Subject: Underwater vehicles for our student clubs

Hello,

We lend underwater vehicles to school and university clubs, and pay for the repairs ourselves. We need 200 a year of a small, tethered observation ROV with an open frame that students can alter. It will work in fresh and salt water from 0 to 40 °C, down to 100 m, where its dry space must hold to IP68. Students should see the electronics, and any leak, without opening anything.

It must move ahead, sideways and vertically, turn, keep itself level, and look 45° up or down. We want a push of 60 N ahead and 30 N sideways. If power fails, it should drift up by itself. Our dives average 70 W, and a charge should last an hour. Our chargers suit 14.8 V packs and stay outside the vehicle. A teacher must be able to change the pack at the poolside with simple hand tools and without unwiring the electronics.

One student carries it, so 8 kg at most, and it travels in our cases, 600 x 450 x 350 mm inside. Our tether is 6.3 mm thick and carries Ethernet only. Students will haul the vehicle out by it, so allow 200 N.

It must take the equipment our courses use: a credit-card computer (85 x 56 mm, M2.5 holes on 58 x 49), an autopilot of 70 x 44 x 12 mm, a small camera, and a forward-looking echo sounder 34.7 mm across and 22 mm long. Every club also ties a 90 mm rubber duck on top. Please make sure it doesn't spoil the trim at depth.

We are aiming at a works cost of 1,500 dollars, ready to dive. As I understand it, you are a cutting and machining shop with one small injection press, which takes parts up to about 120 mm across and walls up to 6 mm.

Could you propose a design?

Regards,
Equipment manager, student diving programme

## Design

## What the dive asks

- Pressure at 100 m in the sea: 1,025 x 9.81 x 100 = 1.01 MPa.
- Energy: 70 W for an hour is 70 Wh. A 14.8 V, 5 Ah pack holds 74 Wh.
- Push: 60 N ahead from two drives, or 30 N sideways from one, is 30 N each.
- Tether: 200 N, three times the vehicle's weight of 65 N.

## Where to push, and what to keep dry

| Choice | Option | Result |
|---|---|---|
| Drives | Two ahead, one upright | Cheapest, but no sideways push and no tilt |
| | Four diagonal, two upright side by side | 60 / (4 x 0.71) = 21 N each, but cannot pitch, so the camera needs a tilt drive |
| | **Two ahead, one across, three upright** | All six motions with fixed units |
| Dry room | Clear flat box | A 100 mm wide acrylic wall at 20 MPa needs √(1.01 x 100² / 40) = 16 mm |
| | Separate battery tube | Two more sealed ends, and up to 132 A through wet connections |
| | **One clear tube** | 6.35 mm wall, two ends |
| Motors | Dry, with shaft seals | Six rotating seals at 1 MPa to wear and repair |
| | **Flooded** | No shaft seal |

Six identical units mean 1,200 a year, which pays for moulds and keeps the repair stock to one pattern plus a left-handed propeller. The two starboard units use that propeller, so torque cancels within each port-and-starboard pair.

## Thrusters

The propeller is 76 mm across on a 40 mm hub, so it works on π(38² - 20²) = 3,280 mm². For 30 N the jet runs at √(30 / 3.28) = 3.0 m/s and carries 45 W. If 60% of shaft power reaches it, the shaft needs 75 W. At 72 mm pitch without slip that is 42 rev/s, or 0.29 N m. The bought frameless outrunner gives 0.35 N m lasting and 0.5 N m peak, so there is no gearbox. At 3,800 rpm and 0.35 N m the same sum gives about 45 N.

The 5 mm stainless shaft runs in two water-wetted plastic sleeves. Thrust puts 45 / 59 mm² = 0.8 MPa on a sleeve's flange at about 1.5 m/s. Wear there needs a test. Pressure times speed is some ten times acetal's dry limit, so a harder-wearing thrust washer has to be chosen first.

The duct would be 7 mm thick at its throat, over the press's 6 mm. It is therefore two mouldings, a nozzle and a liner bonded into its taper.

## Frame built round the ducts

Half the frame's inside width is the tube's radius of 57.15, a 4.25 gap, 48.6 of duct and 49.5 to its mounting pad: 159.5 mm. The plates therefore stand 319 apart. Two upright thrusters sit at the bow and one 348 mm further aft, giving 45 x 0.348 = 16 N m to pitch the camera.

The side plates are 5.5 mm polycarbonate, routed without tooling. Acrylic can crack if dropped or if its screws are overtightened, which could cut a student or drop the vehicle. Six turned standoffs and two 20 mm slotted bars join them, and the slots let clubs add equipment. The tether goes round a thimble under the rear bar, 90 mm off centre. The nearer plate takes 200 x 249.5 / 319 = 156 N, or 5.7 MPa on its hole.

## The pressure housing

The tube is 114.3 mm outside and 298 long. Even as an endless pipe it would buckle only at about 1.4 MPa. Cast tube varies too much for O-rings, so each end is bored to 102.6. Each flange carries two radial rings, squeezed 20%, and one face ring.

The rear cap carries eleven ports. A plain 6 mm disc held 45 mm from its middle sees 1.24 x 1.01 x (45/6)² = 70 MPa, doubled at the middle hole to 140. Acrylic would break; 6061-T6 yields at about 240. The front is a 4 mm acrylic dome, at about 6 MPa.

Only ring friction and outside pressure hold the tube's ends, and gas from a bad cell would push one out at an estimated fifth of a bar, or 0.02 x 8,270 = 165 N. Two acetal stops, clipped to the bow standoffs beside the dome, catch the bow end after 30 mm. An end's rings leave the tube within 15 mm, so the gas gets free even if the tube creeps along and both ends share the way. The stops press on each standoff at two points, 107 mm from its ends: 165 / 4 x 107 = 4,400 N mm, or 176 MPa against a yield of 240.

## Getting the battery out

The pack hangs under an aluminium tray that is screwed to the stern flange and carries the controllers' heat there. The rear cap stands on two legs bolted to the rear bar, so tray and wiring stay put when the tube slides off forwards. The camera bracket then slides off two slotted prongs and the pack comes straight out at the bow. The price is that every battery change opens the main seals, which then need the vacuum test again, and that both bow stops must first be slid 10 mm outwards along their standoffs and afterwards back.

## Materials and processes

| Pieces | Material | Process |
|---|---|---|
| Side plates, centre panel | Polycarbonate | Routed; thruster holes drilled |
| Cradles, rear mount, upper tray, tray leg, bow stops | Acetal | Laser cut |
| Thimble | Acetal | Turned |
| Tube | Acrylic | Sawn, ends bored |
| Dome | Acrylic | Moulded |
| Flanges, dome ring, standoffs, penetrators, vent, rotor bases | Aluminium 6061-T6 | Turned; flanges also milled |
| Rear cap | Aluminium 6061-T6 | Milled |
| Slotted bars | Aluminium 6063-T6 | Bought extrusion, sawn |
| Main tray | Aluminium 5052-H32 | Laser cut, bent |
| Nozzles, liners, motor bases, cones, propellers | Polycarbonate | Moulded |
| Shafts, trim weights | Stainless 316 | Turned; shafts ground |
| Bus bars | Copper | Sawn, drilled, tinned |
| Bus housing, camera bracket | PA12 | Powder printed |
| Floats | Rigid foam | Routed |
| Sounder hood and foot | PVC | Sawn; turned |
| Power board | FR4 | Two-layer printed circuit |

Moulded parts get draft, and the nozzle's pad is cored. Sheet parts stay flat, except the tray with its two bends.

## Power, cables and trim

Bought parts include the motors, 30 A controllers, battery, power switch, sensors and fasteners. Six controllers can draw 6 x 22 = 132 A. Two 48 mm² copper bars carry it behind a 150 A fuse, and the autopilot throttles back to 60 A after ten seconds.

Eight potted penetrators pass six motor cables, the tether and the sounder's lead. There are no hoses. Leads to the cap have service loops.

Seven foam blocks, rated to 190 m, lift about 1.1 kg. The two inside the plates are 43 mm thick, as 40 mm would leave the vehicle only 12 g light. The duck is pierced and floods, so its lift does not change with depth.

## Assembly and service

1. Build the thrusters and pot their cables into loose penetrators.
2. Bond a foam block inside each plate and fit its two thrusters; build the tray on its flange.
3. Join the bars, panel, crosswise thruster and plates, then bolt on the rear cap and fit its penetrators.
4. Plug in the motor leads, screw the tray's flange to the cap and fit the rear thruster.
5. Fit the upper tray, battery and camera bracket, then the tube and bow end. Test by vacuum, close the vent, strap the tube down and clip on the bow stops.
6. Add the other floats, the weights and the duck, and trim in water.

A thruster comes off with four screws. Its cable ends in its own penetrator, so changing one also means opening the housing to free that nut and the motor's plugs.

## Check against the brief

- **100 m, IP68:** to be tested; calculated stresses are below yield.
- **Open frame to alter:** met; the bars' free slots take more M5 nuts once a side plate is off.
- **See electronics and leaks:** met, with a clear tube and two leak probes.
- **All motions, 45° tilt:** to be tested; the thrusters provide every direction.
- **60 N ahead, 30 N sideways:** to be tested; about 90 and 45 N estimated, less in reverse and less ahead for the inner floats, 72 mm in front of the main inlets.
- **Drifts up without power:** to be tested; about 40 g light in fresh water, and the sea needs 200 g more ballast. At 40 °C fresh water lifts 0.0078 x 6,690 = 52 g less, so trim weights must come off or it won't rise.
- **One hour:** not met over a pack's life; 74 / 70 = 1.06 h leaves little for an ageing pack. Below 70 / 74 = 95% of its capacity it misses the hour, and near 0 °C even a new one can give less than that, so a larger pack is needed; its size, its room in the tube and the foam to carry it have to be worked out.
- **14.8 V, charged outside:** met; four cells of 3.7 V, taken out to charge.
- **Pack change:** met as drawn, but tight; a blade starts the tube off its rings, and it then passes the lower bow standoff with only 2 mm to spare. The bow stops, slid aside, leave that gap free; the way out has to be tried again with the larger pack.
- **8 kg:** met on the 6.65 kg estimate, or 6.85 kg with the sea's ballast; the larger pack and its foam, still to be weighed, have 1.15 kg left.
- **Case:** met; 488 x 390 x 309 mm over ties, floats and duck, against 600 x 450 x 350.
- **Tether, 200 N:** to be tested, mainly the grip of the three ties.
- **Computer, autopilot, camera, sounder:** met; M2.5 holes on 58 x 49 mm, a place of 70 x 44 x 12, a bracket behind the dome and a 35 mm bore for the 34.7 mm sounder.
- **Duck:** to be tested; it has its place and tie, but its effect on trim must be checked in the water.
- **0 to 40 °C, fresh and salt water:** to be tested; some 17 W must leave the housing.
- **200 a year, press limits:** met in the choice of processes; the largest moulding is 100 mm across against 120, and the duct's thickest wall, behind the liner, 5.4 mm against 6.
- **1,500 dollars:** not costed; it has to be before release. Sheet frame parts, one thruster pattern and bought motors serve it.

Known weak spots: polycarbonate bends about 1.3 times as far as acrylic, so the plates' stiffness under thrust has to be checked, and so has the foam's adhesive on them. A bow end that gas throws against its stops can bring 165 N x 15 mm = 2.5 J, while the standoffs take only about 1.2 J before they stay bent; they must grow to about 6.35 x √(2.5 / 1.2) = 9.2 mm and move clear of the tube, and whether they catch it has to be tested. Only the clips' grip keeps the stops from sliding aside, so they must be looked at before each dive until a lock, not in the model yet, holds them. With the tube off, the tray's nose sinks by an estimated 8 mm.

Next:

1. Choose and fit the larger pack, which the model that follows doesn't have yet; it holds up release, as even a new 5 Ah one has only 6% to spare.
2. Thicken the bow standoffs, widen the stops' clips to suit and add their lock, then try the polycarbonate plates and the bow stops; all this holds up release too.
3. Choose the thrust washer and cost the vehicle, also before release.

design.py (build123d, millimetres) builds the pieces and their assembly, and ends with product, the parts list, where each made piece names the folder of its shop programs. Part 1 of 4:

FILE: design.py
"""Open-frame observation ROV: six flooded thrusters round one dry tube. The nose points to -y, port is +x."""

import math

from build123d import *


# Side plates; places on them are (y, z)
SPAN, SHEET = 319, 5.5
FRAME_LENGTH, FRAME_HEIGHT = 483, 267
NOSE_Y, STERN_Y = -FRAME_LENGTH / 2, FRAME_LENGTH / 2
CROWN_Y, CROWN_R = -130, 1025
CHIN_Z, KEEL_FRONT_Y, KEEL_REAR_Y, HEEL_Z = 112, -124, 60, 38
PLATE_CORNER_R, WINDOW_CORNER_R = 22, 4
POST_Y = -203
UPPER_SILL_Z, LOWER_LINTEL_Z, LOWER_SILL_Z = 205, 100, 27
WINDOWS = [
    [(POST_Y, UPPER_SILL_Z), (-142, UPPER_SILL_Z), (-110, 246), (POST_Y, 246)],
    [(-94, UPPER_SILL_Z), (42, UPPER_SILL_Z), (14, 237), (-66, 245)],
    [(62, 232), (90, 194), (203, 181), (203, 195)],
    [(-204, 112), (-140, 49), (-124, 82), (-140, 112)],
    [(-102, LOWER_SILL_Z), (14, LOWER_SILL_Z), (22, LOWER_LINTEL_Z), (-78, LOWER_LINTEL_Z)],
    [(48, LOWER_SILL_Z), (208, 58), (208, LOWER_LINTEL_Z), (140, LOWER_LINTEL_Z), (120, 78), (48, 78)],
]
STANDOFFS = [(-216, 246), (-209, 114.5), (-120, 16), (217, 197)]  # the tube slides out forward between the first two
STANDOFFS += [(58, 16), (226, 52)]  # lower rear pair
STANDOFF_D, STANDOFF_THREAD, STANDOFF_DRILLED, STANDOFF_EDGE = 6.35, 8, 11, 0.15  # spacers, not handles: the vehicle is lifted by the plates' top rails
M3_CLEAR, M4_CLEAR, M5_CLEAR = 3.4, 4.5, 5.5
M3_CORE, M4_CORE, M5_CORE = 2.5, 3.3, 4.2

# Centre frame: 20 series slotted bar with 6 mm slots
BAR, BAR_Z, BAR_CORNER_R, BAR_THREAD = 20, 96, 1.5, 10
FRONT_BAR_Y = -103
REAR_BAR_Y = 107
SLOT = [(3.1, 10), (3.1, 8.2), (5.5, 8.2), (5.5, 6.6), (2.8, 3.9)]
SLOT_NUT, SLOT_NUT_LENGTH = [(2.9, 9.4), (2.9, 8.2), (5.2, 8.2), (5.2, 6.8), (3.2, 4.8)], 13
SLOT_BALL_D, SLOT_BALL_X = 2.4, 5.5  # a sprung ball keeps each nut where it is set
PANEL_Z = BAR_Z + BAR / 2
PANEL_FRONT_Y, PANEL_REAR_Y = FRONT_BAR_Y - BAR / 2, REAR_BAR_Y + BAR / 2
PANEL_WIDTH, PANEL_END_WIDTH, PANEL_SCREW_X = 128, 70, 25
CRADLE_WIDTH, CRADLE_TOP_Z, CRADLE_SCREW_X = 122, 146, 48
TRIM, TRIM_LEG, TRIM_WALL, TRIM_GRIP, TRIM_ANGLE = 2, 4, 1, 0.3, 100
MOUNT_WIDTH, MOUNT_SCREW_X, MOUNT_TAB, TAB_PLAY = 64, 22, 24, 0.4
STRAP_YS, STRAP_WIDTH, STRAP_T, STRAP_X, STRAP_SLOT = (-73, 52), 38, 1.5, 50, 5.5
BUCKLE, BUCKLE_ANGLE = (3.5, 12), 20  # the straps' buckles lie to port
CAP_FOOT_X, CAP_FOOT_R, CAP_LEG_ROOT_R, CAP_SPACER_D = 70, 10, 12, 15  # two legs of the rear cap are bolted to the rear bar

# Dry housing: 4 inch series
TUBE_D, TUBE_BORE, TUBE_LENGTH, TUBE_LEAD = 114.3, 101.6, 298, 1.5
TUBE_FRONT_Y, TUBE_Z = -162.5, 177
LAND_D, LAND, LAND_RAMP = 102.6, 22, 2  # cast tube strays by 0.8, so each end is bored for its rings
LIP, SPIGOT, SPIGOT_D, FLANGE_BORE, SPIGOT_BORE = 6.5, 20, 102.3, 88, 92
GLAND_ZS, GLAND_WIDTH, GLAND_D = (-12.5, -20.5), 4.8, 97  # for O-rings 96 x 3.5
LUG_X, LUG_Z, LUG_WIDTH, LUG_T, LUG_BORE, LUG_ROOT_R = 41.5, 7, 9, 8, 76, 5.5  # the tray is screwed to the stern flange's lugs
PRY_NOTCHES, PRY_TURN, PRY_WIDTH, PRY_DEPTH, PRY_R, PRY_CORNER_R = 3, 40, 10, 2, 52, 3.2
FACE_GLAND_D, FACE_GLAND_WIDTH, FACE_GLAND_DEPTH = 95, 2.7, 1.5  # for an O-ring 93 x 2
CAP_SCREWS, CAP_SCREW_R, CAP_SCREW_TURN = 6, 53.5, 10
DOME_R, DOME_WALL, DOME_BRIM_D, DOME_BRIM = 47, 4, 100, 3
RING_T, RING_PLAY, RING_SEAT_D = 10, 0.4, 101.4
STOP_X, STOP_Y, STOP_DEPTH, STOP_REACH, STOP_WALL, STOP_MOUTH = 49.5, -212, 12, 25, 4, 5.9  # 30 ahead of the bow end's screws; an end's rings leave the tube within 15
CAP_T, PORT_D, PORT_R, RING_PORTS = 6, 10.2, 34, 10  # some 140 MPa at the middle port at 100 m, against a yield of 240
PORT_GLAND_D, PORT_GLAND_DEPTH = 14.2, 1.15  # the turned bolts' rings lie in the cap instead of their heads
BOLT_D, BOLT_PITCH, BOLT_SHANK, BOLT_PLAIN, BOLT_AF, BOLT_HEX = 10, 1.5, 16, 4, 16, 6  # M10 penetrator
CUP_D, CUP_TOP, CUP_BORE, CUP_DEPTH, CUP_JACKET, CABLE_BORE = 13, 16, 9.5, 13, 10, 6.5
SWITCH_KNOB_D, SWITCH_KNOB, SWITCH_STEM_D, SWITCH_STEM, SWITCH_TAIL, SWITCH_TURN = 18, 10, 6, 10, 4, 90
SWITCH_CAM_D, SWITCH_CAM, SWITCH_PLAY = 8, 2, 0.06  # the cam on the stem keeps the knob in its body
VENT_BORE, VENT_DEPTH, VENT_CORE, VENT_THREAD_D, VENT_THREAD = 8, 11, 5, 6, 9
PLUG_KNOB_D, PLUG_KNOB, PLUG_STEM_D, PLUG_STEM, PLUG_LENGTH = 14, 7, 7.85, 9, 17
PLUG_GLAND_ZS, PLUG_GLAND_WIDTH, PLUG_GLAND_D = (-2.8, -6.2), 2, 5.6  # for O-rings 5.5 x 1.5
CABLE_D, BEND = 6.3, 3.1  # a cable bends on BEND diameters
THIMBLE_X, THIMBLE_D, THIMBLE_T, THIMBLE_ROOT_D, THIMBLE_GROOVE, THIMBLE_BORE, THIMBLE_EDGE = 90, 54, 11, 40, 6.5, 16, 0.5  # under the rear bar
THIMBLE_Z, TETHER_LEG_ANGLE, TETHER_TIE_YS = BAR_Z - (BAR + THIMBLE_T) / 2, 18, (182, 192, 202)
CLIP_LENGTH, CLIP_WALL, CLIP_MOUTH, CLIP_AXIS = 8, 1.2, 4.5, 4.5
STRAFE_RUN_X, MAIN_RUN_X, SOUNDER_RUN_X = 78, -150, -141  # where cables cross the bars
PLATE_RUN_X, PLATE_RUN_Z, PAIR_PITCH, PAIR_TIE_Y = (SPAN - CABLE_D) / 2, 195, 7.5, 140  # cables along the plates
STERN_RUN_Y, STERN_RUN_Z, STERN_TIE_X = 195, 183, -78  # two cables cross to the starboard plate side by side, under one tie
FRONT_FACE_Y, REAR_FACE_Y = TUBE_FRONT_Y - LIP, TUBE_FRONT_Y + TUBE_LENGTH + LIP

# Thruster: z runs toward the nose from the nozzle's inlet, +x toward the mounting pad
DRAFT, HUB_DRAFT, MOULD_PLAY, BOND_GAP = 0.6, 1.2, 0.2, 0.12
NOZZLE_R, NOZZLE_LENGTH, NOZZLE_WAIST_R, THROAT_R, MOUTH_R, EXIT_R = 48.5, 45, 46, 39, 45.5, 43.5
RIM_R, RIM_Z, SEAM_Z, BAND_Z, THROAT_Z = 1.2, -2, -2.15, -9, -19
LINER_SEAT = [(46.3, RIM_Z), (44, -4.3), (42.4, -38)]  # the duct is too thick to mould whole: a liner is bonded into it
PAD_X, PAD_Z, PAD_PITCH, PAD_WIDTH, PAD_LENGTH = 49.5, -27, 19, 30, 40  # four M3 in a 19 mm diamond
PAD_RIM, PAD_BOSS_D, PAD_RIB, POCKET_CORNER_R = 3.5, 10, 1.6, 0.6
INSERT_D, INSERT_LENGTH, INSERT_HOLE, POCKET_DEPTH = 4, 5, 9, 4.3
SCREW_BOSS_X, SCREW_BOSS_WIDTH, SCREW_BOSS_Z, EXIT_SEAM_Z, EXIT_STEP = 48.6, 12, -14, -41, 0.3
ARMS, ARM_SCREW_Z, ARM_SCREW_R, ARM_T = 4, -6, 48.3, 4
FOOT_R, FOOT_INNER_R, FOOT_WIDTH, FOOT_END_Z, FOOT_DRILLED, FOOT_SINK_D = 44.5, 39.5, 7, -11, 6.5, 3
ARM_ROOT_R, ARM_TIP_R = 19, 40
ST22_D, ST22_HEAD, ST22_LENGTH, ST22_PILOT, ST22_CLEAR = 2.2, 4.4, 9.5, 1.8, 2.4  # ISO 7050
HUB_R, HUB_WALL, BASE_FRONT_Z, BASE_REAR_Z, BASE_MID_Z = 20, 2.2, 20, 4, 12
WEB_FRONT_Z, WEB_REAR_Z, RECESS_D, RECESS_WALL = 13.2, 11, 12.4, 1.5
NECK_D, STEM_D, STEM_BORE, STEM_END_Z = 12, 10, 5.6, -15.5
LEAD_X, LEAD_SLOT, KEY_ANGLE, KEY_NOTCH = 10.8, (9, 4), 135, 4
NOSE_TIP_Z, NOSE_ARC_R, CONE_WALL, CONE_TIP_R = 45.5, 28, 2, 0.8
NOSE_SCREW_Y, NOSE_SEAT_Z, NOSE_WELL_D = 15, 23, 6
ST29_PILOT, ST29_CLEAR = 2.3, 3.2  # ISO 7049
NOSE_LIP_Z = 25.5  # the wells' outer lips end in a land instead of a feather edge
CABLE_GRIP_D = 5.8  # the nose cone's screws squeeze the jacket against the base's rim
CABLE_Z = BASE_FRONT_Z + CABLE_GRIP_D / 2
CABLE_END_X, RESIN_RS, RESIN_TOP_Z, RESIN_ANGLE = 12, (8, 17.5), 28, 60  # the potted end of the cable
TAIL_FRONT_Z, TAIL_WIDEST_Z, TAIL_TIP_Z, TAIL_ARC_R = -27, -35, -67.5, 42
VANE_T, VANE_FRONT_Z, VANE_REAR_Z, VANE_R, VANE_FOOT_WIDTH = 2.6, -33, -42, 42.2, 4
PROP_R, BLADES, BLADE_EDGE, PROP_PITCH, PROP_FRONT_Z, PROP_WAIST_Z, PROP_END = 38, 3, 1.2, 72, 3, -18.5, 2.5
BLADE_ROWS = [(16, 19, 3, -11), (24, 25, 2.8, -13), (31, 30, 2.4, -15.5), (39, 33, 2, -18)]  # radius, chord, thickness, z
SHAFT_D, SHAFT_PLAY, SHAFT_PRESS, SHAFT_FRONT_Z = 5, 0.08, 0.03, 21.5
BUSH_D, BUSH_PRESS, BUSH_LENGTH, BUSH_FLANGE_D, BUSH_FLANGE = 7, 0.06, 4, 11, 1
SEAT_CORED_D, SEAT_DRILL_D, SEAT_DEPTH = 6.6, 6.8, 4.8
COLLAR_D, COLLAR_WIDTH, END_PLAY = 10, 6, 0.4  # DIN 705 A5
STATOR_D, STATOR_Z, STACK, TEETH, END_TURN = 28, 1, 14, 9, 2.5
MAGNETS, AIR_GAP, YOKE_BORE, ROTOR_D, YOKE_FRONT_Z = 12, 0.5, 32.2, 35, 2
ROTOR_BOSS_D, ROTOR_SPIGOT_Z, ROTOR_SEAT_Z, ROTOR_REAR_Z, GLUE_GAP = 10, -17.5, -20.5, -23, 0.06
ROTOR_BOSS_Z = STEM_END_Z - BUSH_FLANGE
PROP_SCREW_X, FLUSH_HOLE_D = 10, 5
COLLAR_Z = WEB_FRONT_Z + BUSH_FLANGE + END_PLAY

# Where the thrusters stand: the middles of their pads
FRONT_PAD, STRAFE_PAD = (-176, 154), (10, -28)
MAIN_PAD = (70, 154)  # its screws lie between the floats
REAR_PAD_Z = 68  # its tail cone stays above the plates' heels

# All floats are rigid closed-cell PVC foam of 200 kg/m3, rated to 190 m (it crushes at 3 MPa). With the flooded duck or without it, they leave
# the vehicle level and some 40 g light in fresh water, at any depth to 100 m; the sea takes 200 g more of ballast
FLOAT_LENGTH, FLOAT_HEIGHT, FLOAT_T, FLOAT_EDGE_R = 84, 70, 30, 3
FLOATS = [(-2, 153), (180, 143)]  # alike on both sides, so that it swims level
BELLY_FLOAT_X, BELLY_FLOAT_Y, BELLY_FLOAT_Z = 14, 59, PANEL_Z - STRAP_T  # a fifth block under the panel and its rear strap, toward the heavier side
INNER_FLOAT_T, INNER_FLOAT_AT = 43, (-71, 155)  # a thicker block is bonded inside each plate, and painted black like it
FLOAT_HOLE_D, FLOAT_HOLE_OUT, FLOAT_HOLE_YS = 6, 23, (-24, 11)
WEIGHT_D, WEIGHT_BORE, WEIGHT_LENGTH, WEIGHT_Y, WEIGHT_Z = 20, 11, 11, -210, 221
BALLAST_XS, BALLAST_ROD = (-52, -73, -94, -115), 4  # weights on the rear keel standoff level it; they are added, shifted or taken off in the water
HOOD_D, HOOD_BORE, HOOD_LENGTH, HOOD_Z = 40, 35, 95, 90.5
HOOD_FOOT, HOOD_FOOT_RIM, HOOD_FOOT_FLOOR, HOOD_FOOT_BORE = 24, 5, SHEET, 24
SOUNDER_LENGTH, SOUNDER_DEPTH, HOOD_HOLE_Z, HOOD_HOLE_D = 22, 26, 27, 10
HOOD_PLAY, HOOD_SCREW_Z, GROMMET_BORE, GROMMET_D, GROMMET_LIP = 0.3, 14, 7, 13, 1.6
TIE_WIDTH, TIE_T, TIE_HEAD = 3.6, 1.1, (5, 4, 6)
HOOD_TIE_Y, HOOD_TAIL, HOOD_TAIL_ANGLE = -126, 86, -26
DUCK_ROWS = [(-41, 3, 16, 20), (-39.5, 12, 8, 27), (-34, 24, -1, 34), (-20, 34, -7, 38), (-2, 37, -8, 36), (15, 34, -5, 33), (29, 26, 2, 35), (38, 15, 14, 39), (43, 4, 32, 38)]  # y, half width, belly, back
DUCK_HEAD = [(14, 30), (17.5, 39), (20, 48), (18.5, 57), (15, 66), (9.5, 72.5), (0, 75)]  # radius, height
DUCK_BILL = [(10, 14, 7.5, 46), (20, 13.5, 6, 46.5), (27, 11, 4, 47.5), (30.5, 5, 1.5, 48)]  # ahead, half width, half height, height
DUCK_HEAD_Y, DUCK_EYE = -15, (8.5, 13.6, 59)
DUCK_X, DUCK_Y, DUCK_TIE_Y = -6, -171, 8
DUCK_WALL, DUCK_DRAIN_D, DUCK_DRAIN, DUCK_VENT_D, DUCK_VENT_YS = 2, 8, (-14, 8), 2, (DUCK_HEAD_Y, 36)  # it is pierced to flood

# Electronics tray
TRAY_T, TRAY_WIDTH, TRAY_CORNER_R = 2.5, 99, 1.5
PRONG_WIDTH, PRONG_END_Y = 13, -166  # two slotted prongs at the tray's nose take the camera bracket's thumb screws
TRAY_FRONT_Y, TRAY_REAR_Y = TUBE_FRONT_Y + SPIGOT + 1, 109
EAR_XS, EAR_TOP, EAR_BEND_R, EAR_Y = (37, 47), 13, 2.5, REAR_FACE_Y - LIP - SPIGOT
EAR_BEND_Y = EAR_Y - TRAY_T - EAR_BEND_R
TRAY_WINDOWS = [(-124, 32, 18), (-61, 32, 66)]  # y, width, length
WIRE_WINDOW, WIRE_WINDOW_Y = (58, 18), 36
RISER_AT = (39.5, -91)  # the stern probe's lead comes up through a grommet, beside the battery's way
LOOP_NOTCH, LOOP_NOTCH_R, LINING, LINING_LIP = (18, 21), 5, 1, 1.2  # in the rear edge, beside the port ear, for the battery's leads
LEG_YS, LEG_T, LEG_R, LEG_INNER_R, NOTCH_X, BARB, HOOK, HOOK_PLAY = (-137, 104), 3, 50.2, 43.5, 46, 0.8, 4, 0.25  # the bow leg is part of the camera bracket
DECK_T, DECK_GAP, DECK_WIDTH, DECK_LENGTH, DECK_Y = 3, 25, 80, 120, -80
DECK_POSTS = [(x, y) for y in (-126, -26) for x in (-35, 35)]
DECK_HOLE, DECK_HOLE_D, DECK_SLOT, POST_AF = (12, -89), 8, (6, 12), 5.5
COMPUTER, COMPUTER_Y, COMPUTER_LIFT = (56, 85, 1.4), -100, 4
COMPUTER_HOLES = [(x, y) for y in (-39, 19) for x in (-24.5, 24.5)]  # credit-card computer: M2.5 on 58 x 49
HEADER, HEADER_AT, HEADER_PITCH, HEADER_PIN, HEADER_PLUG = (2, 20, 2.5), (-24.5, -10), 2.54, (0.64, 6), 14  # Raspberry Pi's 40 pins: 2 and 4 are 5 V, 6 is ground
PLUG_SHELL, PLUG_BODY = 12, 28  # USB A and RJ45
AUTOPILOT, AUTOPILOT_Y, FOAM_PAD = (44, 70, 12), -45, 1.5
AUTOPILOT_TIE_Y = -62
BOARD, BOARD_X, BOARD_Y, BOARD_HOLE_D, BOARD_CORNER_R = (56, 40, 1.6), 6, -120, 2.7, 3
BOARD_HOLES = [(x, y) for y in (-14.5, 16) for x in (-24.5, 24.5)]
SOCKET_XS = {"supply": 15.5, "probe": 6.5, "autopilot": -4, "5 V": -15.5}  # along the board's rear edge
TRAY_INSERT_D, SPACER_D = 3.5, 5
BUS, BUS_X, BUS_Y, BUS_PLAY = (70, 12, 4), -1.5, 8, 0.3  # 48 mm2; the minus bar lies a storey over the plus bar
BUS_WAYS, BUS_PITCH, BUS_WAYS_X, STUD_X, STUD_LENGTH = 6, 9, -6.5, 27, 12  # an M4 for each controller and an M5 stud for the feed, from the bar's middle
BUS_FLOOR, BUS_STOREY, BUS_WALL, BUS_LAP, BUS_FRONT, BUS_SKIN = 3, 16, 2, 1.5, 14, 1.5
COVER_SCREW_X, COVER_SCREW_Y, COVER_SEAT_Z, COVER_NOTCH, COVER_LOW_Z, TAP_SLOT = 33.5, -10.5, 26.5, 6.6, 28, 6
SUPPLY_LUG, FEED_LUG, TAP_LUG, LUG_BARREL = (4.3, 8, 0.8, 5.5, 3, 17.5), (5.3, 10, 1.1, 7.5, 4, 16), (5.3, 10, 0.8, 4.5, 2.5, 17), 9  # hole, ring, tongue, barrel, its height, length
SPRING_WASHER = 1  # captive on the terminals' screws and nuts
ESC, ESC_Y, ESC_XS, ESC_TIE_Y = (17, 32, 6), 63, (-30, -10, 10), 60
BULLET_PITCH, BULLET_D, BULLET_PIN, BULLET_SLEEVE_D, BULLET_SLEEVE = 5.5, 3.5, 7, 5, 10  # 3.5 mm bullet plugs
BULLET_BORE, BULLET_SLIT = 2.7, 0.5
BATTERY, BATTERY_Y, BATTERY_PAD_WIDTH = (49, 148, 37), -60.5, 42  # 33 of cells and 4 of protection board
BATTERY_STRAP_YS, BATTERY_STRAP_WIDTH, BATTERY_STRAP_T, BATTERY_BUCKLE_Z = (-105, -17), 16, 1, -12
MODULE, MODULE_X, MODULE_Y, MODULE_POST, MODULE_THREAD, MODULE_TAB = (26, 44, 9), 33, 39, 4, 8, (11, 1.6)
MODULE_SCREWS = [(25, 24), (41, 39)]
PLUG, PLUG_X, PLUG_Y, PLUG_TIE_Y = (10, 42, 20), 26, 57, 70  # XT150, mated; the tie holds the vehicle's half
MINUS_Z, PLUS_Z = -TRAY_T - PLUG[2] / 4, -TRAY_T - 3 * PLUG[2] / 4
FUSE_BLADE, FUSE_BODY, FUSE_PITCH, FUSE_X, FUSE_HOOD_Z = (41, 12, 1), (16, 12, 8), 30, 37.5, 20  # MIDI
TAP_D, TAP_LENGTH, TAP_X, TAP_Y = 6, 24, 30, -48
CAMERA, CAMERA_PITCH, CAMERA_Y = 32, 28, -153
BRACKET_T, BRACKET_WIDTH, BRACKET_BOSS, BRACKET_SCREW_X, BRACKET_SCREW_Y = 3, 36, 4, 25, -160
INSERT_BOSS_D, INSERT_BOSS, LEAD_WAY, LEAD_WAY_X, TIP_GROOVE = 9, 7, (10, 5), 11, (4, 1)  # in the bracket's foot
SPOKE_WIDTH, SPOKE_WEB, HEEL_LEAD = 8, 2, 0.8  # of the bow leg; its chamfer leads it under the prongs
THUMB_D, THUMB_RIM, THUMB_NECK_D, THUMB_HEIGHT, THUMB_LENGTH = 12, 2.5, 6, 7.5, 8  # DIN 464 M3
TONGUE_WIDTH, TONGUE_Z = 20, -34
COMPASS, COMPASS_Z, COMPASS_PITCH = (20, 14, 1.6), -27, 14  # in the bow, far from the motors' currents
BATTERY_TOP = -TRAY_T - FOAM_PAD
PROBE, PROBE_Z = (14, 6, 3), -46.5  # one on each leg, at the floor of the tube: the lower end is wet before the battery is, whichever way it tilts


def half_section(*points):
    """A half section in (r, z), to be revolved about Z."""
    with BuildSketch(Plane.XZ) as section:
        Polygon(*points, align=None)
    return section.sketch


def mirrored(points):
    """A closed outline from its right half."""
    return [*points, *[(-x, y) for x, y in reversed(points)]]


def lean(height, angle=DRAFT):
    """How far a drafted wall leans over its height."""
    return abs(height) * math.tan(math.radians(angle))


def drafted_block(x0, x1, width, widest_z, *end_zs, angle=DRAFT):
    """A block from x0 to x1 whose sides lean in from widest_z toward each end; a negative angle leans them out."""
    levels = [(z, lean(z - widest_z, angle)) for z in sorted((widest_z, *end_zs))]
    with BuildPart() as block:
        with BuildSketch(Plane.XZ):
            Polygon(*[(x1 - inset, z) for z, inset in levels], *[(x0 + inset, z) for z, inset in reversed(levels)], align=None)
        extrude(amount=width, both=True)
        with BuildSketch(Plane.YZ.offset(x0 - width)):
            Polygon(*mirrored([(width / 2 - inset, z) for z, inset in levels]), align=None)
        extrude(amount=x1 - x0 + 2 * width, mode=Mode.INTERSECT)
    return block.part


def drafted_pin(d, depth, angle=1):
    """A core pin that reaches down from its diameter d at z = 0."""
    with BuildPart() as pin:
        Cone(d / 2 - lean(depth, angle), d / 2, depth, align=(Align.CENTER, Align.CENTER, Align.MAX))
    return pin.part


def polar(radius, angle):
    return radius * math.cos(math.radians(angle)), radius * math.sin(math.radians(angle))


def diamond(x, y):
    """The four screws of a thruster's pad."""
    return [(x + u, y + v) for u, v in (polar(PAD_PITCH / 2, 90 * k) for k in range(4))]


def crown(y):
    """Height of the side plate's arched top."""
    return FRAME_HEIGHT - CROWN_R + math.sqrt(CROWN_R**2 - (y - CROWN_Y) ** 2)


def edge(x, y, sx, sy):
    """A sharp edge that a tie bends round; sx and sy point away from the material."""
    return x - 0.07 * sx, y - 0.07 * sy, 0.1


def round_box(x0, x1, y0, y1):
    return [edge(x1, y0, 1, -1), edge(x1, y1, 1, 1), edge(x0, y1, -1, 1), edge(x0, y0, -1, -1)]


def taut_band(circles, thickness):
    """A band drawn tight round circles (x, y, r), listed anticlockwise."""
    ahead = circles[1:] + circles[:1]
    normals = [math.degrees(math.atan2(b[1] - a[1], b[0] - a[0]) - math.acos((a[2] - b[2]) / math.dist(a[:2], b[:2]))) for a, b in zip(circles, ahead)]
    with BuildSketch() as band:
        for grow, mode in ((thickness, Mode.ADD), (0, Mode.SUBTRACT)):
            with BuildLine():
                arcs = [CenterArc((x, y), r + grow, normals[k - 1], (normals[k] - normals[k - 1]) % 360) for k, (x, y, r) in enumerate(circles)]
                for a, b in zip(arcs, arcs[1:] + arcs[:1]):
                    Line(a @ 1, b @ 0)
            make_face(mode=mode)
    return band.sketch


def cinch_strap(circles, thickness, width, buckle):
    """Drawn tight through its buckle at (x, y, turn), then laid back on itself over all that lies further out than y."""
    x, y, turn = buckle
    with BuildPart() as strap:
        with BuildSketch():
            add(taut_band(circles, 2 * thickness))
            with Locations((0, y + math.copysign(TUBE_D / 2, y))):
                Rectangle(2 * TUBE_D, TUBE_D, mode=Mode.INTERSECT)
            add(taut_band(circles, thickness))
        extrude(amount=width / 2, both=True)
        with BuildSketch(Plane((x, y, 0), x_dir=polar(1, turn + 90), z_dir=polar(1, turn)).offset(thickness / 2)):
            RectangleRounded(BUCKLE[1], width + 6, 2)
            Rectangle(BUCKLE[1] - 6, width + 1, mode=Mode.SUBTRACT)
        extrude(amount=BUCKLE[0])
    return strap.part


# ---------------------------------------------------------------- frame


def make_side_plate():
    with BuildPart() as plate:
        with BuildSketch() as flat:
            with BuildLine():
                bow, stern = (NOSE_Y, crown(NOSE_Y)), (STERN_Y, crown(STERN_Y))
                Polyline(bow, (NOSE_Y, CHIN_Z), (KEEL_FRONT_Y, 0), (KEEL_REAR_Y, 0), (STERN_Y, HEEL_Z), stern)
                ThreePointArc(stern, (CROWN_Y, FRAME_HEIGHT), bow)
            make_face()
            fillet(flat.vertices(), PLATE_CORNER_R)
        extrude(amount=SHEET)
        with BuildSketch() as windows:
            for corners in WINDOWS:
                Polygon(*corners, align=None)
            fillet(windows.vertices(), WINDOW_CORNER_R)
        extrude(amount=SHEET, mode=Mode.SUBTRACT)
        with Locations(*STANDOFFS):
            Hole(M4_CLEAR / 2)
        with Locations((FRONT_BAR_Y, BAR_Z), (REAR_BAR_Y, BAR_Z)):
            Hole(M5_CLEAR / 2)
        with Locations(*diamond(*FRONT_PAD), *diamond(*MAIN_PAD)):
            Hole(M3_CLEAR / 2)
    return plate.part


def make_frame_standoff():
    with BuildPart() as rod:
        Cylinder(STANDOFF_D / 2, SPAN)
        chamfer(rod.edges().filter_by(GeomType.CIRCLE), STANDOFF_EDGE)
        point = M4_CORE / 2 / math.tan(math.radians(59))
        for end in (-1, 1):
            depths = [(0, 0), (2.2, 0), (2, 0.2), (2, STANDOFF_THREAD), (M4_CORE / 2, STANDOFF_THREAD), (M4_CORE / 2, STANDOFF_DRILLED), (0, STANDOFF_DRILLED + point)]
            revolve(half_section(*[(r, end * (SPAN / 2 - depth)) for r, depth in depths]), Axis.Z, mode=Mode.SUBTRACT)
    return rod.part


def bar_section():
    with BuildSketch() as section:
        RectangleRounded(BAR, BAR, BAR_CORNER_R)
        with PolarLocations(0, 4):
            Polygon(*mirrored(SLOT[::-1]), align=None, mode=Mode.SUBTRACT)
        Circle(M5_CORE / 2, mode=Mode.SUBTRACT)
    return section.sketch


def make_slotted_bar():
    with BuildPart() as bar:
        extrude(bar_section(), SPAN / 2, both=True)
        with Locations((0, 0, SPAN / 2), (0, 0, -SPAN / 2)):
            Cylinder(2.5, 2 * BAR_THREAD, mode=Mode.SUBTRACT)
    return bar.part


PANEL_SCREWS = [(x, y) for y in (FRONT_BAR_Y, REAR_BAR_Y) for x in (-PANEL_SCREW_X, PANEL_SCREW_X)]


def make_centre_panel():
    end, side, tail = PANEL_END_WIDTH / 2, PANEL_WIDTH / 2, PANEL_REAR_Y + SHEET
    with BuildPart() as panel:
        with BuildSketch() as flat:
            Polygon(*mirrored([(end, PANEL_FRONT_Y), (side, PANEL_FRONT_Y + 12), (side, PANEL_REAR_Y - 30), (end, PANEL_REAR_Y - 8), (end, tail)]), align=None)
            fillet(flat.vertices(), 4)
            with Locations((0, tail)):
                Rectangle(MOUNT_TAB + 2 * TAB_PLAY, 2 * SHEET, mode=Mode.SUBTRACT)
            # the router clears the notch's corners for the mount's square tab
            with Locations(*[(side * (MOUNT_TAB / 2 + TAB_PLAY), PANEL_REAR_Y) for side in (-1, 1)]):
                Circle(1.5, mode=Mode.SUBTRACT)
            with Locations(*[(side * (STRAP_X + STRAP_SLOT / 2), y) for y in STRAP_YS for side in (-1, 1)]):
                RectangleRounded(STRAP_SLOT, STRAP_WIDTH + 4, 1.5, mode=Mode.SUBTRACT)
            with Locations(*[(BELLY_FLOAT_X + x, BELLY_FLOAT_Y + side * (FLOAT_HEIGHT + STRAP_SLOT - 0.2) / 2) for x in FLOAT_HOLE_YS for side in (-1, 1)]):
                RectangleRounded(7, STRAP_SLOT, 1.5, mode=Mode.SUBTRACT)
        extrude(amount=SHEET)
        with Locations(*PANEL_SCREWS):
            Hole(M5_CLEAR / 2)
        with Locations(*diamond(*STRAFE_PAD)):
            Hole(M3_CLEAR / 2)
    return panel.part


def make_cradle():
    """An arch over the centre panel; its origin is on the tube's axis."""
    foot, top, bridge = BAR_Z - BAR / 2 - TUBE_Z, CRADLE_TOP_Z - TUBE_Z, PANEL_Z + SHEET + TAB_PLAY - TUBE_Z
    with BuildPart() as cradle:
        with BuildSketch() as flat:
            with Locations((0, (foot + top) / 2)):
                RectangleRounded(CRADLE_WIDTH, top - foot, 5)
            Circle(TUBE_D / 2 + TRIM, mode=Mode.SUBTRACT)
            with Locations((0, foot)):
                RectangleRounded(PANEL_END_WIDTH + 4, 2 * (bridge - foot), 1, mode=Mode.SUBTRACT)
            with Locations((-CRADLE_SCREW_X, foot), (CRADLE_SCREW_X, foot)):
                SlotCenterToCenter(BAR, M5_CLEAR, rotation=90, mode=Mode.SUBTRACT)
        extrude(amount=SHEET)
    return cradle.part


def make_rear_mount():
    """Hangs from the rear bar; its origin is on the bar's middle line."""
    pad = REAR_PAD_Z - BAR_Z
    with BuildPart() as mount:
        with BuildSketch() as flat:
            Polygon(*mirrored([(PAD_WIDTH / 2 + 2, pad - 20), (MOUNT_WIDTH / 2, -BAR / 2), (MOUNT_WIDTH / 2, BAR / 2 - TAB_PLAY)]), align=None)
            fillet(flat.vertices(), 4)
            with Locations((0, BAR / 2)):
                RectangleRounded(MOUNT_TAB, 2 * SHEET, 1)
        extrude(amount=SHEET)
        with Locations((-MOUNT_SCREW_X, 0), (MOUNT_SCREW_X, 0)):
            Hole(M5_CLEAR / 2)
        with Locations(*diamond(0, pad)):
            Hole(M3_CLEAR / 2)
    return mount.part


def make_edge_strip():
    """Rubber U trim, as it lies on the cradle's seat."""
    r = TUBE_D / 2
    with BuildPart() as strip:
        with BuildSketch(Plane.XZ.rotated((0, 0, -90 - TRIM_ANGLE / 2))):
            with Locations((r, SHEET / 2)):
                Rectangle(TRIM + TRIM_LEG, SHEET + 2 * TRIM_WALL, align=(Align.MIN, Align.CENTER))
            with Locations((r + TRIM, SHEET / 2)):
                Rectangle(TRIM_LEG, SHEET - TRIM_GRIP, align=(Align.MIN, Align.CENTER), mode=Mode.SUBTRACT)
        revolve(axis=Axis.Z, revolution_arc=TRIM_ANGLE)
    return strip.part


def make_tube_strap():
    """A loop of 427 and a lap of 145."""
    under = PANEL_Z - TUBE_Z
    return cinch_strap([(0, 0, TUBE_D / 2), edge(-STRAP_X, under, -1, -1), edge(STRAP_X, under, 1, -1)], STRAP_T, STRAP_WIDTH, (*polar(TUBE_D / 2, BUCKLE_ANGLE), BUCKLE_ANGLE))


def make_tether_thimble():
    """The tether goes round it and is seized to itself; z = 0 lies on the bar."""
    with BuildPart() as thimble:
        Cylinder(THIMBLE_D / 2, THIMBLE_T, align=(Align.CENTER, Align.CENTER, Align.MIN))
        chamfer(thimble.edges().filter_by(GeomType.CIRCLE), THIMBLE_EDGE)
        with BuildSketch(Plane.XZ):
            with Locations((THIMBLE_ROOT_D / 2, THIMBLE_T / 2)):
                SlotOverall(THIMBLE_D, THIMBLE_GROOVE, align=(Align.MIN, Align.CENTER))
        revolve(axis=Axis.Z, mode=Mode.SUBTRACT)
        with Locations((0, 0, THIMBLE_T)):
            CounterBoreHole(M5_CLEAR / 2, THIMBLE_BORE / 2, THIMBLE_T - SHEET)
    return thimble.part


# ---------------------------------------------------------------- housing

CAP_HOLES = [polar(CAP_SCREW_R, CAP_SCREW_TURN + 360 * k / CAP_SCREWS) for k in range(CAP_SCREWS)]
PORTS = [polar(PORT_R, 360 * k / RING_PORTS) for k in range(RING_PORTS)] + [(0, 0)]
VENT_PORT, TETHER_PORT, DEPTH_PORT, SOUNDER_PORT, SWITCH_PORT = 1, 4, 5, 8, RING_PORTS
PLAIN_PORTS = (DEPTH_PORT, SWITCH_PORT)  # the bought bolts carry their rings in their own heads
LUG_HOLES = [(-LUG_X, LUG_Z), (LUG_X, LUG_Z)]
CAP_FEET = [(x, BAR_Z - TUBE_Z) for x in (-CAP_FOOT_X, CAP_FOOT_X)]


def make_tube():
    land = LAND_D / 2
    end = [(TUBE_BORE / 2, LAND + LAND_RAMP), (land, LAND), (land, TUBE_LEAD), (land + TUBE_LEAD, 0), (TUBE_D / 2, 0)]
    with BuildPart() as tube:
        revolve(half_section(*end, *[(r, TUBE_LENGTH - z) for r, z in reversed(end)]), Axis.Z)
    return tube.part


def spigot_pocket():
    """The room inside the spigot, which leaves the two lugs standing."""
    with BuildSketch() as pocket:
        Circle(SPIGOT_BORE / 2)
        with Locations(*LUG_HOLES):
            RectangleRounded(2 * LUG_WIDTH, LUG_WIDTH, 1, mode=Mode.SUBTRACT)
        fillet([corner for corner in pocket.vertices() if abs(math.hypot(corner.X, corner.Y) - SPIGOT_BORE / 2) < 0.01 and corner.Y > 1], LUG_ROOT_R)
    return pocket.sketch


def make_flange():
    bore, seat, end = FLANGE_BORE / 2, SPIGOT_D / 2, -LIP - SPIGOT
    with BuildPart() as flange:
        revolve(half_section((bore, 0), (TUBE_D / 2, 0), (TUBE_D / 2, -LIP), (seat, -LIP), (seat, end + 2), (seat - 1, end), (LUG_BORE / 2, end), (LUG_BORE / 2, end + LUG_T), (bore, end + LUG_T)), Axis.Z)
        extrude(Pos(0, 0, end) * spigot_pocket(), SPIGOT, dir=(0, 0, 1), mode=Mode.SUBTRACT)
        with BuildSketch(Plane.XZ):
            with Locations(*[(GLAND_D / 2, z) for z in GLAND_ZS]):
                Rectangle(5, GLAND_WIDTH, align=(Align.MIN, Align.CENTER))
            with Locations((FACE_GLAND_D / 2, 0)):
                Rectangle(FACE_GLAND_WIDTH, 2 * FACE_GLAND_DEPTH)
        revolve(axis=Axis.Z, mode=Mode.SUBTRACT)
        with Locations(*CAP_HOLES):
            Hole(1.5, LIP)
        with Locations(*LUG_HOLES):
            Hole(1.5)
        # a blade in these notches starts the tube off the rings
        with BuildSketch(Plane.XY.offset(-LIP)):
            with PolarLocations(PRY_R, PRY_NOTCHES, PRY_TURN):
                RectangleRounded(2 * PRY_WIDTH, PRY_WIDTH, PRY_CORNER_R, align=(Align.MIN, Align.CENTER))
        extrude(amount=PRY_DEPTH, mode=Mode.SUBTRACT)
    return flange.part


def make_dome():
    """The sphere's centre lies just behind the brim, which gives the skirt its draft."""
    with BuildPart() as dome:
        with Locations((0, 0, -1)):
            Sphere(DOME_R)
        split(bisect_by=Plane.XY)
        Cylinder(DOME_BRIM_D / 2, DOME_BRIM, align=(Align.CENTER, Align.CENTER, Align.MIN))
        with Locations((0, 0, -1)):
            Sphere(DOME_R - DOME_WALL, mode=Mode.SUBTRACT)
    return dome.part


def make_dome_ring():
    seat, bore = RING_SEAT_D / 2, DOME_R + RING_PLAY
    with BuildPart() as ring:
        revolve(half_section((seat, 0), (TUBE_D / 2, 0), (TUBE_D / 2, RING_T), (bore + 2, RING_T), (bore, RING_T - 2), (bore, DOME_BRIM), (seat, DOME_BRIM)), Axis.Z)
        with Locations(*CAP_HOLES):
            Hole(M3_CLEAR / 2)
    return ring.part


def make_bow_stop():
    """Clips on both bow standoffs from behind, beside the dome, and catches the bow end if gas pushes it out; places on it are (y, z)."""
    (top_y, top_z), (low_y, low_z) = STANDOFFS[:2]
    clip, front = STANDOFF_D / 2 + STOP_WALL, STOP_Y - STOP_DEPTH
    with BuildPart() as stop:
        with BuildSketch():
            Polygon(
                (low_y + clip / 2, low_z), (STOP_Y, TUBE_Z - STOP_REACH), (STOP_Y, TUBE_Z + STOP_REACH), (top_y + clip / 2, top_z),
                (top_y - clip, top_z - clip), (front, TUBE_Z + STOP_REACH), (front, TUBE_Z - STOP_REACH), (low_y - clip, low_z + clip), align=None)
            with Locations(*STANDOFFS[:2]):
                Circle(clip)
            with Locations(*STANDOFFS[:2]):
                Circle(STANDOFF_D / 2, mode=Mode.SUBTRACT)
                Rectangle(2 * clip, STOP_MOUTH, align=(Align.MAX, Align.CENTER), mode=Mode.SUBTRACT)
        extrude(amount=SHEET)
    return stop.part


def rear_cap_outline():
    """A disc on two legs, which set the housing's roll and carry the tray while the tube is off."""
    with BuildSketch() as outline:
        Circle(TUBE_D / 2)
        for x, y in CAP_FEET:
            SlotCenterPoint((x / 2, y / 2), (x, y), 2 * CAP_FOOT_R)
        fillet([corner for corner in outline.vertices() if abs(math.hypot(corner.X, corner.Y) - TUBE_D / 2) < 0.01 and corner.Y < -1], CAP_LEG_ROOT_R)
    return outline.sketch


def make_rear_cap():
    with BuildPart() as cap:
        extrude(rear_cap_outline(), CAP_T)
        with Locations(*[(x, y, CAP_T) for k, (x, y) in enumerate(PORTS) if k not in PLAIN_PORTS]):
            CounterBoreHole(PORT_D / 2, PORT_GLAND_D / 2, PORT_GLAND_DEPTH)
        with Locations(*[PORTS[k] for k in PLAIN_PORTS]):
            Hole(PORT_D / 2)
        with Locations(*CAP_HOLES):
            Hole(M3_CLEAR / 2)
        with Locations(*[(x, y, CAP_T) for x, y in CAP_FEET]):
            CounterBoreHole(M5_CLEAR / 2, PORT_GLAND_D / 2, PORT_GLAND_DEPTH)
    return cap.part


def bulkhead_bolt():
    """The outside that penetrator, vent, switch and depth sensor share; z = 0 is the cap's outer face."""
    with BuildPart() as bolt:
        with BuildSketch():
            RegularPolygon(BOLT_AF / 2, 6, major_radius=False)
        extrude(amount=BOLT_HEX)
        shank, cup = BOLT_D / 2, CUP_D / 2
        revolve(half_section((0, -BOLT_SHANK), (shank - 1, -BOLT_SHANK), (shank, 1 - BOLT_SHANK), (shank, 0), (cup, 0), (cup, CUP_TOP - 0.5), (cup - 0.5, CUP_TOP), (0, CUP_TOP)), Axis.Z)
    return bolt.part


def make_penetrator():
    with BuildPart() as bolt:
        add(bulkhead_bolt())
        with Locations((0, 0, CUP_TOP)):
            CounterBoreHole(CABLE_BORE / 2, CUP_BORE / 2, CUP_DEPTH)
    return bolt.part


def make_potting():
    """Fills cup and bore: the jacket ends in it, and only the bare cores run on through it."""
    floor, jacket, cup, bore = CUP_TOP - CUP_DEPTH, CUP_TOP - CUP_JACKET, CUP_BORE / 2, CABLE_BORE / 2
    with BuildPart() as resin:
        revolve(half_section((0, -BOLT_SHANK), (bore, -BOLT_SHANK), (bore, floor), (cup, floor), (cup, CUP_TOP), (CABLE_D / 2, CUP_TOP + 1), (CABLE_D / 2, jacket), (0, jacket)), Axis.Z)
    return resin.part


def make_vent_bolt():
    with BuildPart() as bolt:
        add(bulkhead_bolt())
        with Locations((0, 0, CUP_TOP)):
            CounterBoreHole(VENT_CORE / 2, VENT_BORE / 2, VENT_DEPTH)
            CounterSinkHole(VENT_THREAD_D / 2, VENT_BORE / 2 + 0.6, VENT_DEPTH + VENT_THREAD, 60)
    return bolt.part


def make_vent_plug():
    knob, stem, tip = PLUG_KNOB_D / 2, PLUG_STEM_D / 2, VENT_THREAD_D / 2
    with BuildPart() as plug:
        revolve(half_section((0, PLUG_KNOB), (knob - 0.5, PLUG_KNOB), (knob, PLUG_KNOB - 0.5), (knob, 0), (stem, 0), (stem, 0.4 - PLUG_STEM), (stem - 0.4, -PLUG_STEM), (tip, -PLUG_STEM), (tip, 0.7 - PLUG_LENGTH), (tip - 0.7, -PLUG_LENGTH), (0, -PLUG_LENGTH)), Axis.Z)
        with BuildSketch(Plane.XZ):
            with Locations(*[(PLUG_GLAND_D / 2, z) for z in PLUG_GLAND_ZS]):
                Rectangle(3, PLUG_GLAND_WIDTH, align=(Align.MIN, Align.CENTER))
        revolve(axis=Axis.Z, mode=Mode.SUBTRACT)
    return plug.part


def bought_bolt():
    """With the groove for its O-ring under the head."""
    with BuildPart() as bolt:
        add(bulkhead_bolt())
        revolve(half_section((BOLT_D / 2, 0), (PORT_GLAND_D / 2, 0), (PORT_GLAND_D / 2, PORT_GLAND_DEPTH), (BOLT_D / 2, PORT_GLAND_DEPTH)), Axis.Z, mode=Mode.SUBTRACT)
    return bolt.part


def make_depth_sensor():
    with BuildPart() as sensor:
        add(bought_bolt())
        with Locations((0, 0, CUP_TOP)):
            Hole(1.7, 2)
    return sensor.part


def make_switch_body():
    """Its contact block passes the port."""
    with BuildPart() as body:
        add(bought_bolt())
        Cylinder(BOLT_D / 2 - 1.5, BOLT_SHANK + SWITCH_TAIL, align=(Align.CENTER, Align.CENTER, Align.MAX))
        with Locations((0, 0, CUP_TOP)):
            Hole((SWITCH_STEM_D + SWITCH_PLAY) / 2, SWITCH_STEM)
        with Locations((0, 0, CUP_TOP - SWITCH_STEM)):
            Cylinder((SWITCH_CAM_D + SWITCH_PLAY) / 2, SWITCH_CAM + 2 * SWITCH_PLAY, mode=Mode.SUBTRACT)
    return body.part


def make_switch_knob():
    """A disc with a wing for gloved fingers; z = 0 is the top of the body."""
    with BuildPart() as knob:
        Cylinder(SWITCH_KNOB_D / 2, SWITCH_KNOB / 4, align=(Align.CENTER, Align.CENTER, Align.MIN))
        with BuildSketch():
            SlotOverall(SWITCH_KNOB_D - 1, 5, rotation=90)
        extrude(amount=SWITCH_KNOB)
        Cylinder(SWITCH_STEM_D / 2, SWITCH_STEM, align=(Align.CENTER, Align.CENTER, Align.MAX))
        with Locations((0, 0, -SWITCH_STEM)):
            Cylinder(SWITCH_CAM_D / 2, SWITCH_CAM)
    return knob.part


# ---------------------------------------------------------------- thruster

PAD_HOLES = diamond(0, PAD_Z)
INTO_PAD = Location(Plane((PAD_X, 0, 0), x_dir=(0, -1, 0), z_dir=(-1, 0, 0)))


def nozzle_section():
    """A bell mouth, a short throat and a flared exit."""
    with BuildSketch(Plane.XZ) as section:
        with BuildLine():
            mouth, throat, flare = (THROAT_R + lean(7), THROAT_Z + 7), (THROAT_R, THROAT_Z), (THROAT_R + lean(11), THROAT_Z - 11)
            RadiusArc((MOUTH_R, 0), mouth, -15)
            Polyline(mouth, throat, flare)
            RadiusArc(flare, (EXIT_R, -NOZZLE_LENGTH), -30)
            seam = NOZZLE_WAIST_R - lean(THROAT_Z - EXIT_SEAM_Z)
            Polyline((EXIT_R, -NOZZLE_LENGTH), (NOZZLE_WAIST_R - 1, -NOZZLE_LENGTH), (seam - EXIT_STEP - lean(3), 1 - NOZZLE_LENGTH), (seam - EXIT_STEP, EXIT_SEAM_Z), (seam, EXIT_SEAM_Z), (NOZZLE_WAIST_R, THROAT_Z))
            Polyline((NOZZLE_WAIST_R, THROAT_Z), (NOZZLE_R - lean(RIM_Z - BAND_Z), BAND_Z), (NOZZLE_R, RIM_Z), (NOZZLE_R, -RIM_R))
            RadiusArc((NOZZLE_R, -RIM_R), (NOZZLE_R - RIM_R, 0), -RIM_R)
            Line((NOZZLE_R - RIM_R, 0), (MOUTH_R, 0))
        make_face()
    return section.sketch


def liner_room(gap=0):
    """What belongs to the liner: the inlet's rim and all inside the tapered seat."""
    return half_section((0, 1), (PAD_X, 1), (PAD_X, RIM_Z), *[(r + gap, z) for r, z in LINER_SEAT[:-1]], (LINER_SEAT[-1][0] + gap, LINER_SEAT[-1][1] - gap), (0, LINER_SEAT[-1][1] - gap))


def duct(groove_r):
    """Nozzle and liner as one: pockets for the motor base's feet open to the inlet, grooves for the tail cone's vanes to the exit."""
    with BuildPart() as ring:
        revolve(nozzle_section(), Axis.Z)
        with PolarLocations(0, ARMS):
            add(drafted_block(THROAT_R - 3, FOOT_R - lean(ARM_SCREW_Z - FOOT_END_Z), FOOT_WIDTH + MOULD_PLAY, FOOT_END_Z, 1, angle=-DRAFT), mode=Mode.SUBTRACT)
        with PolarLocations(0, ARMS, 45):
            add(drafted_block(THROAT_R - 3, groove_r, VANE_FOOT_WIDTH + MOULD_PLAY, VANE_FRONT_Z, -NOZZLE_LENGTH - 1, angle=-DRAFT), mode=Mode.SUBTRACT)
    return ring.part

def arm_screw_hole(length=0):
    """The countersunk hole for an arm's screw, along +x; length carries it on outward."""
    with BuildPart() as hole:
        with BuildSketch(Plane.XY.offset(ARM_SCREW_Z)):
            sink = ARM_SCREW_R - (ST22_HEAD - ST22_CLEAR) / 2
            Polygon((FOOT_R - 1, 0), (PAD_X + length, 0), (PAD_X + length, ST22_HEAD / 2), (ARM_SCREW_R, ST22_HEAD / 2), (sink, ST22_CLEAR / 2), (FOOT_R - 1, ST22_CLEAR / 2), align=None)
        revolve(axis=Axis((0, 0, ARM_SCREW_Z), (1, 0, 0)))
    return hole.part


def screw_boss():
    """The flat round an arm's screw, along +x; it runs out into the waist."""
    with BuildPart() as boss:
        with BuildSketch(Plane.XZ):
            Polygon((THROAT_R, SEAM_Z), (SCREW_BOSS_X, SEAM_Z), (SCREW_BOSS_X - lean(SEAM_Z - SCREW_BOSS_Z), SCREW_BOSS_Z), (NOZZLE_WAIST_R - 1, THROAT_Z - 2), (THROAT_R, THROAT_Z - 2), align=None)
        extrude(amount=SCREW_BOSS_WIDTH, both=True)
        add(drafted_block(0, PAD_X + 1, SCREW_BOSS_WIDTH, SEAM_Z, -NOZZLE_LENGTH), mode=Mode.INTERSECT)
    return boss.part


def pad_pockets():
    """Four cored pockets between the screws' bosses and two crossed ribs; z runs into the pad."""
    with BuildPart() as pockets:
        with BuildSketch():
            with Locations((0, -NOZZLE_LENGTH / 2)):
                SlotOverall(PAD_LENGTH - 2 * PAD_RIM, PAD_WIDTH - 2 * PAD_RIM, rotation=90)
            with Locations(*PAD_HOLES):
                Circle(PAD_BOSS_D / 2, mode=Mode.SUBTRACT)
            with Locations((0, ARM_SCREW_Z)):
                Circle(PAD_BOSS_D / 2 + 2, mode=Mode.SUBTRACT)
            with Locations((0, PAD_Z)):
                Rectangle(PAD_RIB, 2 * PAD_LENGTH, mode=Mode.SUBTRACT)
                Rectangle(PAD_WIDTH, PAD_RIB, mode=Mode.SUBTRACT)
            offset(amount=-POCKET_CORNER_R)
            offset(amount=POCKET_CORNER_R)
        extrude(amount=POCKET_DEPTH, taper=2)
    return pockets.part


def make_nozzle():
    with BuildPart() as nozzle:
        with BuildSketch(Plane.YZ.offset(PAD_X)):
            with Locations((0, -NOZZLE_LENGTH / 2)):
                SlotOverall(PAD_LENGTH, PAD_WIDTH, rotation=90)
        extrude(amount=-10, taper=-2)
        with PolarLocations(0, ARMS - 1, 360 / ARMS, 360 - 360 / ARMS):
            add(screw_boss())
        Cylinder(NOZZLE_WAIST_R - 1, 3 * NOZZLE_LENGTH, mode=Mode.SUBTRACT)
        add(duct(VANE_R))
        revolve(liner_room(BOND_GAP), Axis.Z, mode=Mode.SUBTRACT)
        split(bisect_by=Plane.XY.offset(SEAM_Z), keep=Keep.BOTTOM)
        with PolarLocations(0, ARMS):
            add(arm_screw_hole(), mode=Mode.SUBTRACT)
        with Locations(Plane.YZ.offset(PAD_X)):
            with Locations(*PAD_HOLES):
                Hole(INSERT_D / 2, INSERT_HOLE)
        with Locations(INTO_PAD):
            add(pad_pockets(), mode=Mode.SUBTRACT)
    return nozzle.part


def make_nozzle_liner():
    with BuildPart() as liner:
        add(duct(NOZZLE_WAIST_R - 1))
        revolve(liner_room(), Axis.Z, mode=Mode.INTERSECT)
    return liner.part


BUSH_SEATS = [Pos(0, 0, WEB_FRONT_Z), Pos(0, 0, STEM_END_Z) * Rot(180, 0, 0)]


def base_arm():
    """A swept, streamlined arm with the foot that sits in the nozzle, along +x."""
    with BuildPart() as arm:
        add(drafted_block(FOOT_INNER_R, FOOT_R, FOOT_WIDTH, ARM_SCREW_Z, FOOT_END_Z, -0.5))
        for x, z, chord in ((ARM_ROOT_R, BASE_MID_Z, 15), (ARM_TIP_R, ARM_SCREW_Z, 8.6)):
            with BuildSketch(Plane.YZ.offset(x)):
                with Locations((0, z)):
                    Ellipse(ARM_T / 2, chord / 2)
        loft()
    return arm.part


def moulded_motor_base():
    front, rear, inner = BASE_FRONT_Z, BASE_REAR_Z, HUB_R - HUB_WALL
    recess, stem, tip = RECESS_D / 2, (STEM_D - BOND_GAP) / 2, lean(front - BASE_MID_Z, HUB_DRAFT)
    with BuildPart() as base:
        revolve(half_section(
            (HUB_R, BASE_MID_Z), (HUB_R - tip, front), (inner + tip, front), (inner, WEB_FRONT_Z),
            (recess + RECESS_WALL + tip, WEB_FRONT_Z), (recess + RECESS_WALL, front), (recess + tip, front), (recess, WEB_FRONT_Z),
            (STEM_BORE / 2, WEB_FRONT_Z), (STEM_BORE / 2 + lean(28), STEM_END_Z), (stem - lean(STATOR_Z - STEM_END_Z), STEM_END_Z), (stem, STATOR_Z),
            (NECK_D / 2, STATOR_Z), (NECK_D / 2 + lean(10, HUB_DRAFT), WEB_REAR_Z), (inner, WEB_REAR_Z), (inner + tip, rear), (HUB_R - tip, rear)), Axis.Z)
        with PolarLocations(0, ARMS):
            add(base_arm())
        with BuildSketch(Plane.XY.offset(WEB_FRONT_Z)):
            with Locations((0, -NOSE_SCREW_Y), (0, NOSE_SCREW_Y)):
                Circle(3.3)
        extrude(amount=front - WEB_FRONT_Z, taper=HUB_DRAFT)
        with Locations((0, -NOSE_SCREW_Y, front), (0, NOSE_SCREW_Y, front)):
            add(drafted_pin(ST29_PILOT + 0.2, front - WEB_REAR_Z), mode=Mode.SUBTRACT)
        with Locations(*BUSH_SEATS):
            add(drafted_pin(SEAT_CORED_D, BUSH_LENGTH), mode=Mode.SUBTRACT)
        # the leads pass the web on one side, cooling water on the other
        with BuildSketch(Plane.XY.offset(BASE_MID_Z)):
            with PolarLocations(LEAD_X, 2):
                SlotOverall(*LEAD_SLOT, rotation=90)
        extrude(amount=2, both=True, mode=Mode.SUBTRACT)
        # a notch lets the key reach the collar's set screw
        with PolarLocations(0, 1, KEY_ANGLE):
            add(drafted_block(recess - 2, HUB_R + 2, KEY_NOTCH, COLLAR_Z + 0.8, front + 1, angle=-2), mode=Mode.SUBTRACT)
    return base.part


def make_motor_base():
    with BuildPart() as base:
        add(moulded_motor_base())
        # the bearings' seats are reamed in line, H7
        for seat in BUSH_SEATS:
            reamed = half_section((0, 0), (BUSH_D / 2, 0), (BUSH_D / 2, 0.5 - SEAT_DEPTH), (SEAT_DRILL_D / 2, 0.5 - SEAT_DEPTH), (SEAT_DRILL_D / 2, -SEAT_DEPTH), (0, -SEAT_DEPTH - lean(SEAT_DRILL_D / 2, 31)))
            revolve(seat * reamed, Axis.Z, mode=Mode.SUBTRACT)
        with PolarLocations(FOOT_R, ARMS):
            with Locations(Pos(0, 0, ARM_SCREW_Z) * Rot(0, 90, 0)):
                CounterSinkHole(ST22_PILOT / 2, FOOT_SINK_D / 2, FOOT_DRILLED, 90)
    return base.part


def make_lead_potting():
    """Cast in a rubber dam on the base's web; it buries the jacket's end and the three joints to the winding."""
    inner, outer = RESIN_RS
    with BuildPart() as resin:
        section = half_section((inner, WEB_FRONT_Z), (outer, WEB_FRONT_Z), (outer, CABLE_Z), (outer - 1.5, RESIN_TOP_Z), (inner, RESIN_TOP_Z))
        revolve(Rot(0, 0, -RESIN_ANGLE / 2) * section, Axis.Z, RESIN_ANGLE)
        with Locations(Pos(outer, 0, CABLE_Z) * Rot(0, 90, 0)):
            Hole(CABLE_D / 2, outer - CABLE_END_X)
    return resin.part


def ogive(rim, tip_z, arc_r):
    """Half section of a cone: straight through the points (r, z) of its rim, then one arc to a blunted tip."""
    with BuildSketch(Plane.XZ) as section:
        with BuildLine():
            Polyline((CONE_TIP_R, tip_z), (0, tip_z), (0, rim[0][1]), *rim)
            RadiusArc(rim[-1], (CONE_TIP_R, tip_z), math.copysign(arc_r, rim[0][1] - tip_z))
        make_face()
    return section.sketch


def make_nose_cone():
    front, wells = BASE_FRONT_Z, [(0, -NOSE_SCREW_Y), (0, NOSE_SCREW_Y)]
    with BuildPart() as hollow:
        revolve(ogive([(HUB_R - CONE_WALL, front)], NOSE_TIP_Z - CONE_WALL, NOSE_ARC_R - CONE_WALL), Axis.Z)
        with BuildSketch(Plane.XY.offset(front)):
            with Locations(*wells):
                Circle(NOSE_WELL_D / 2 + 1.5)
        extrude(amount=NOSE_TIP_Z - front, taper=-1, mode=Mode.SUBTRACT)
    with BuildPart() as cone:
        revolve(ogive([(HUB_R, front)], NOSE_TIP_Z, NOSE_ARC_R), Axis.Z)
        add(hollow.part, mode=Mode.SUBTRACT)
        with BuildSketch(Plane.XY.offset(NOSE_SEAT_Z)):
            with Locations(*wells):
                Circle(NOSE_WELL_D / 2)
        extrude(amount=NOSE_TIP_Z - front, taper=-1, mode=Mode.SUBTRACT)
        with PolarLocations(0, 2, 90):
            add(drafted_block(NOSE_SCREW_Y, HUB_R + 1, NOSE_WELL_D - 0.4, NOSE_LIP_Z, NOSE_TIP_Z, angle=-1), mode=Mode.SUBTRACT)
        with Locations(*wells):
            Hole(ST29_CLEAR / 2)
        # the cable's notch in the rim
        with BuildSketch(Plane.YZ.offset(HUB_R - 5)):
            with Locations((0, CABLE_Z)):
                Circle(CABLE_GRIP_D / 2)
                Polygon(*mirrored([(CABLE_GRIP_D / 2 + 0.4, front - CABLE_Z - 0.5), (CABLE_GRIP_D / 2, 0)]), align=None)
        extrude(amount=10, mode=Mode.SUBTRACT)
    return cone.part


def tail_vane():
    with BuildPart() as vane:
        with BuildSketch(Plane.YZ.offset(HUB_R - CONE_WALL - 1)):
            with BuildLine():
                sides = Polyline((VANE_T / 2, TAIL_WIDEST_Z), (0.6, VANE_REAR_Z + 1), (-0.6, VANE_REAR_Z + 1), (-VANE_T / 2, TAIL_WIDEST_Z))
                ThreePointArc(sides @ 1, (0, TAIL_WIDEST_Z + VANE_T / 2), sides @ 0)
            make_face()
        extrude(amount=VANE_R - HUB_R + 1)
        add(drafted_block(VANE_R - 3, VANE_R, VANE_FOOT_WIDTH, VANE_FRONT_Z, VANE_REAR_Z))
    return vane.part


def tail_hollow():
    inner = HUB_R - CONE_WALL
    return ogive([(inner, TAIL_FRONT_Z), (inner - lean(8), TAIL_WIDEST_Z)], TAIL_TIP_Z + CONE_WALL + 0.4, TAIL_ARC_R - CONE_WALL)
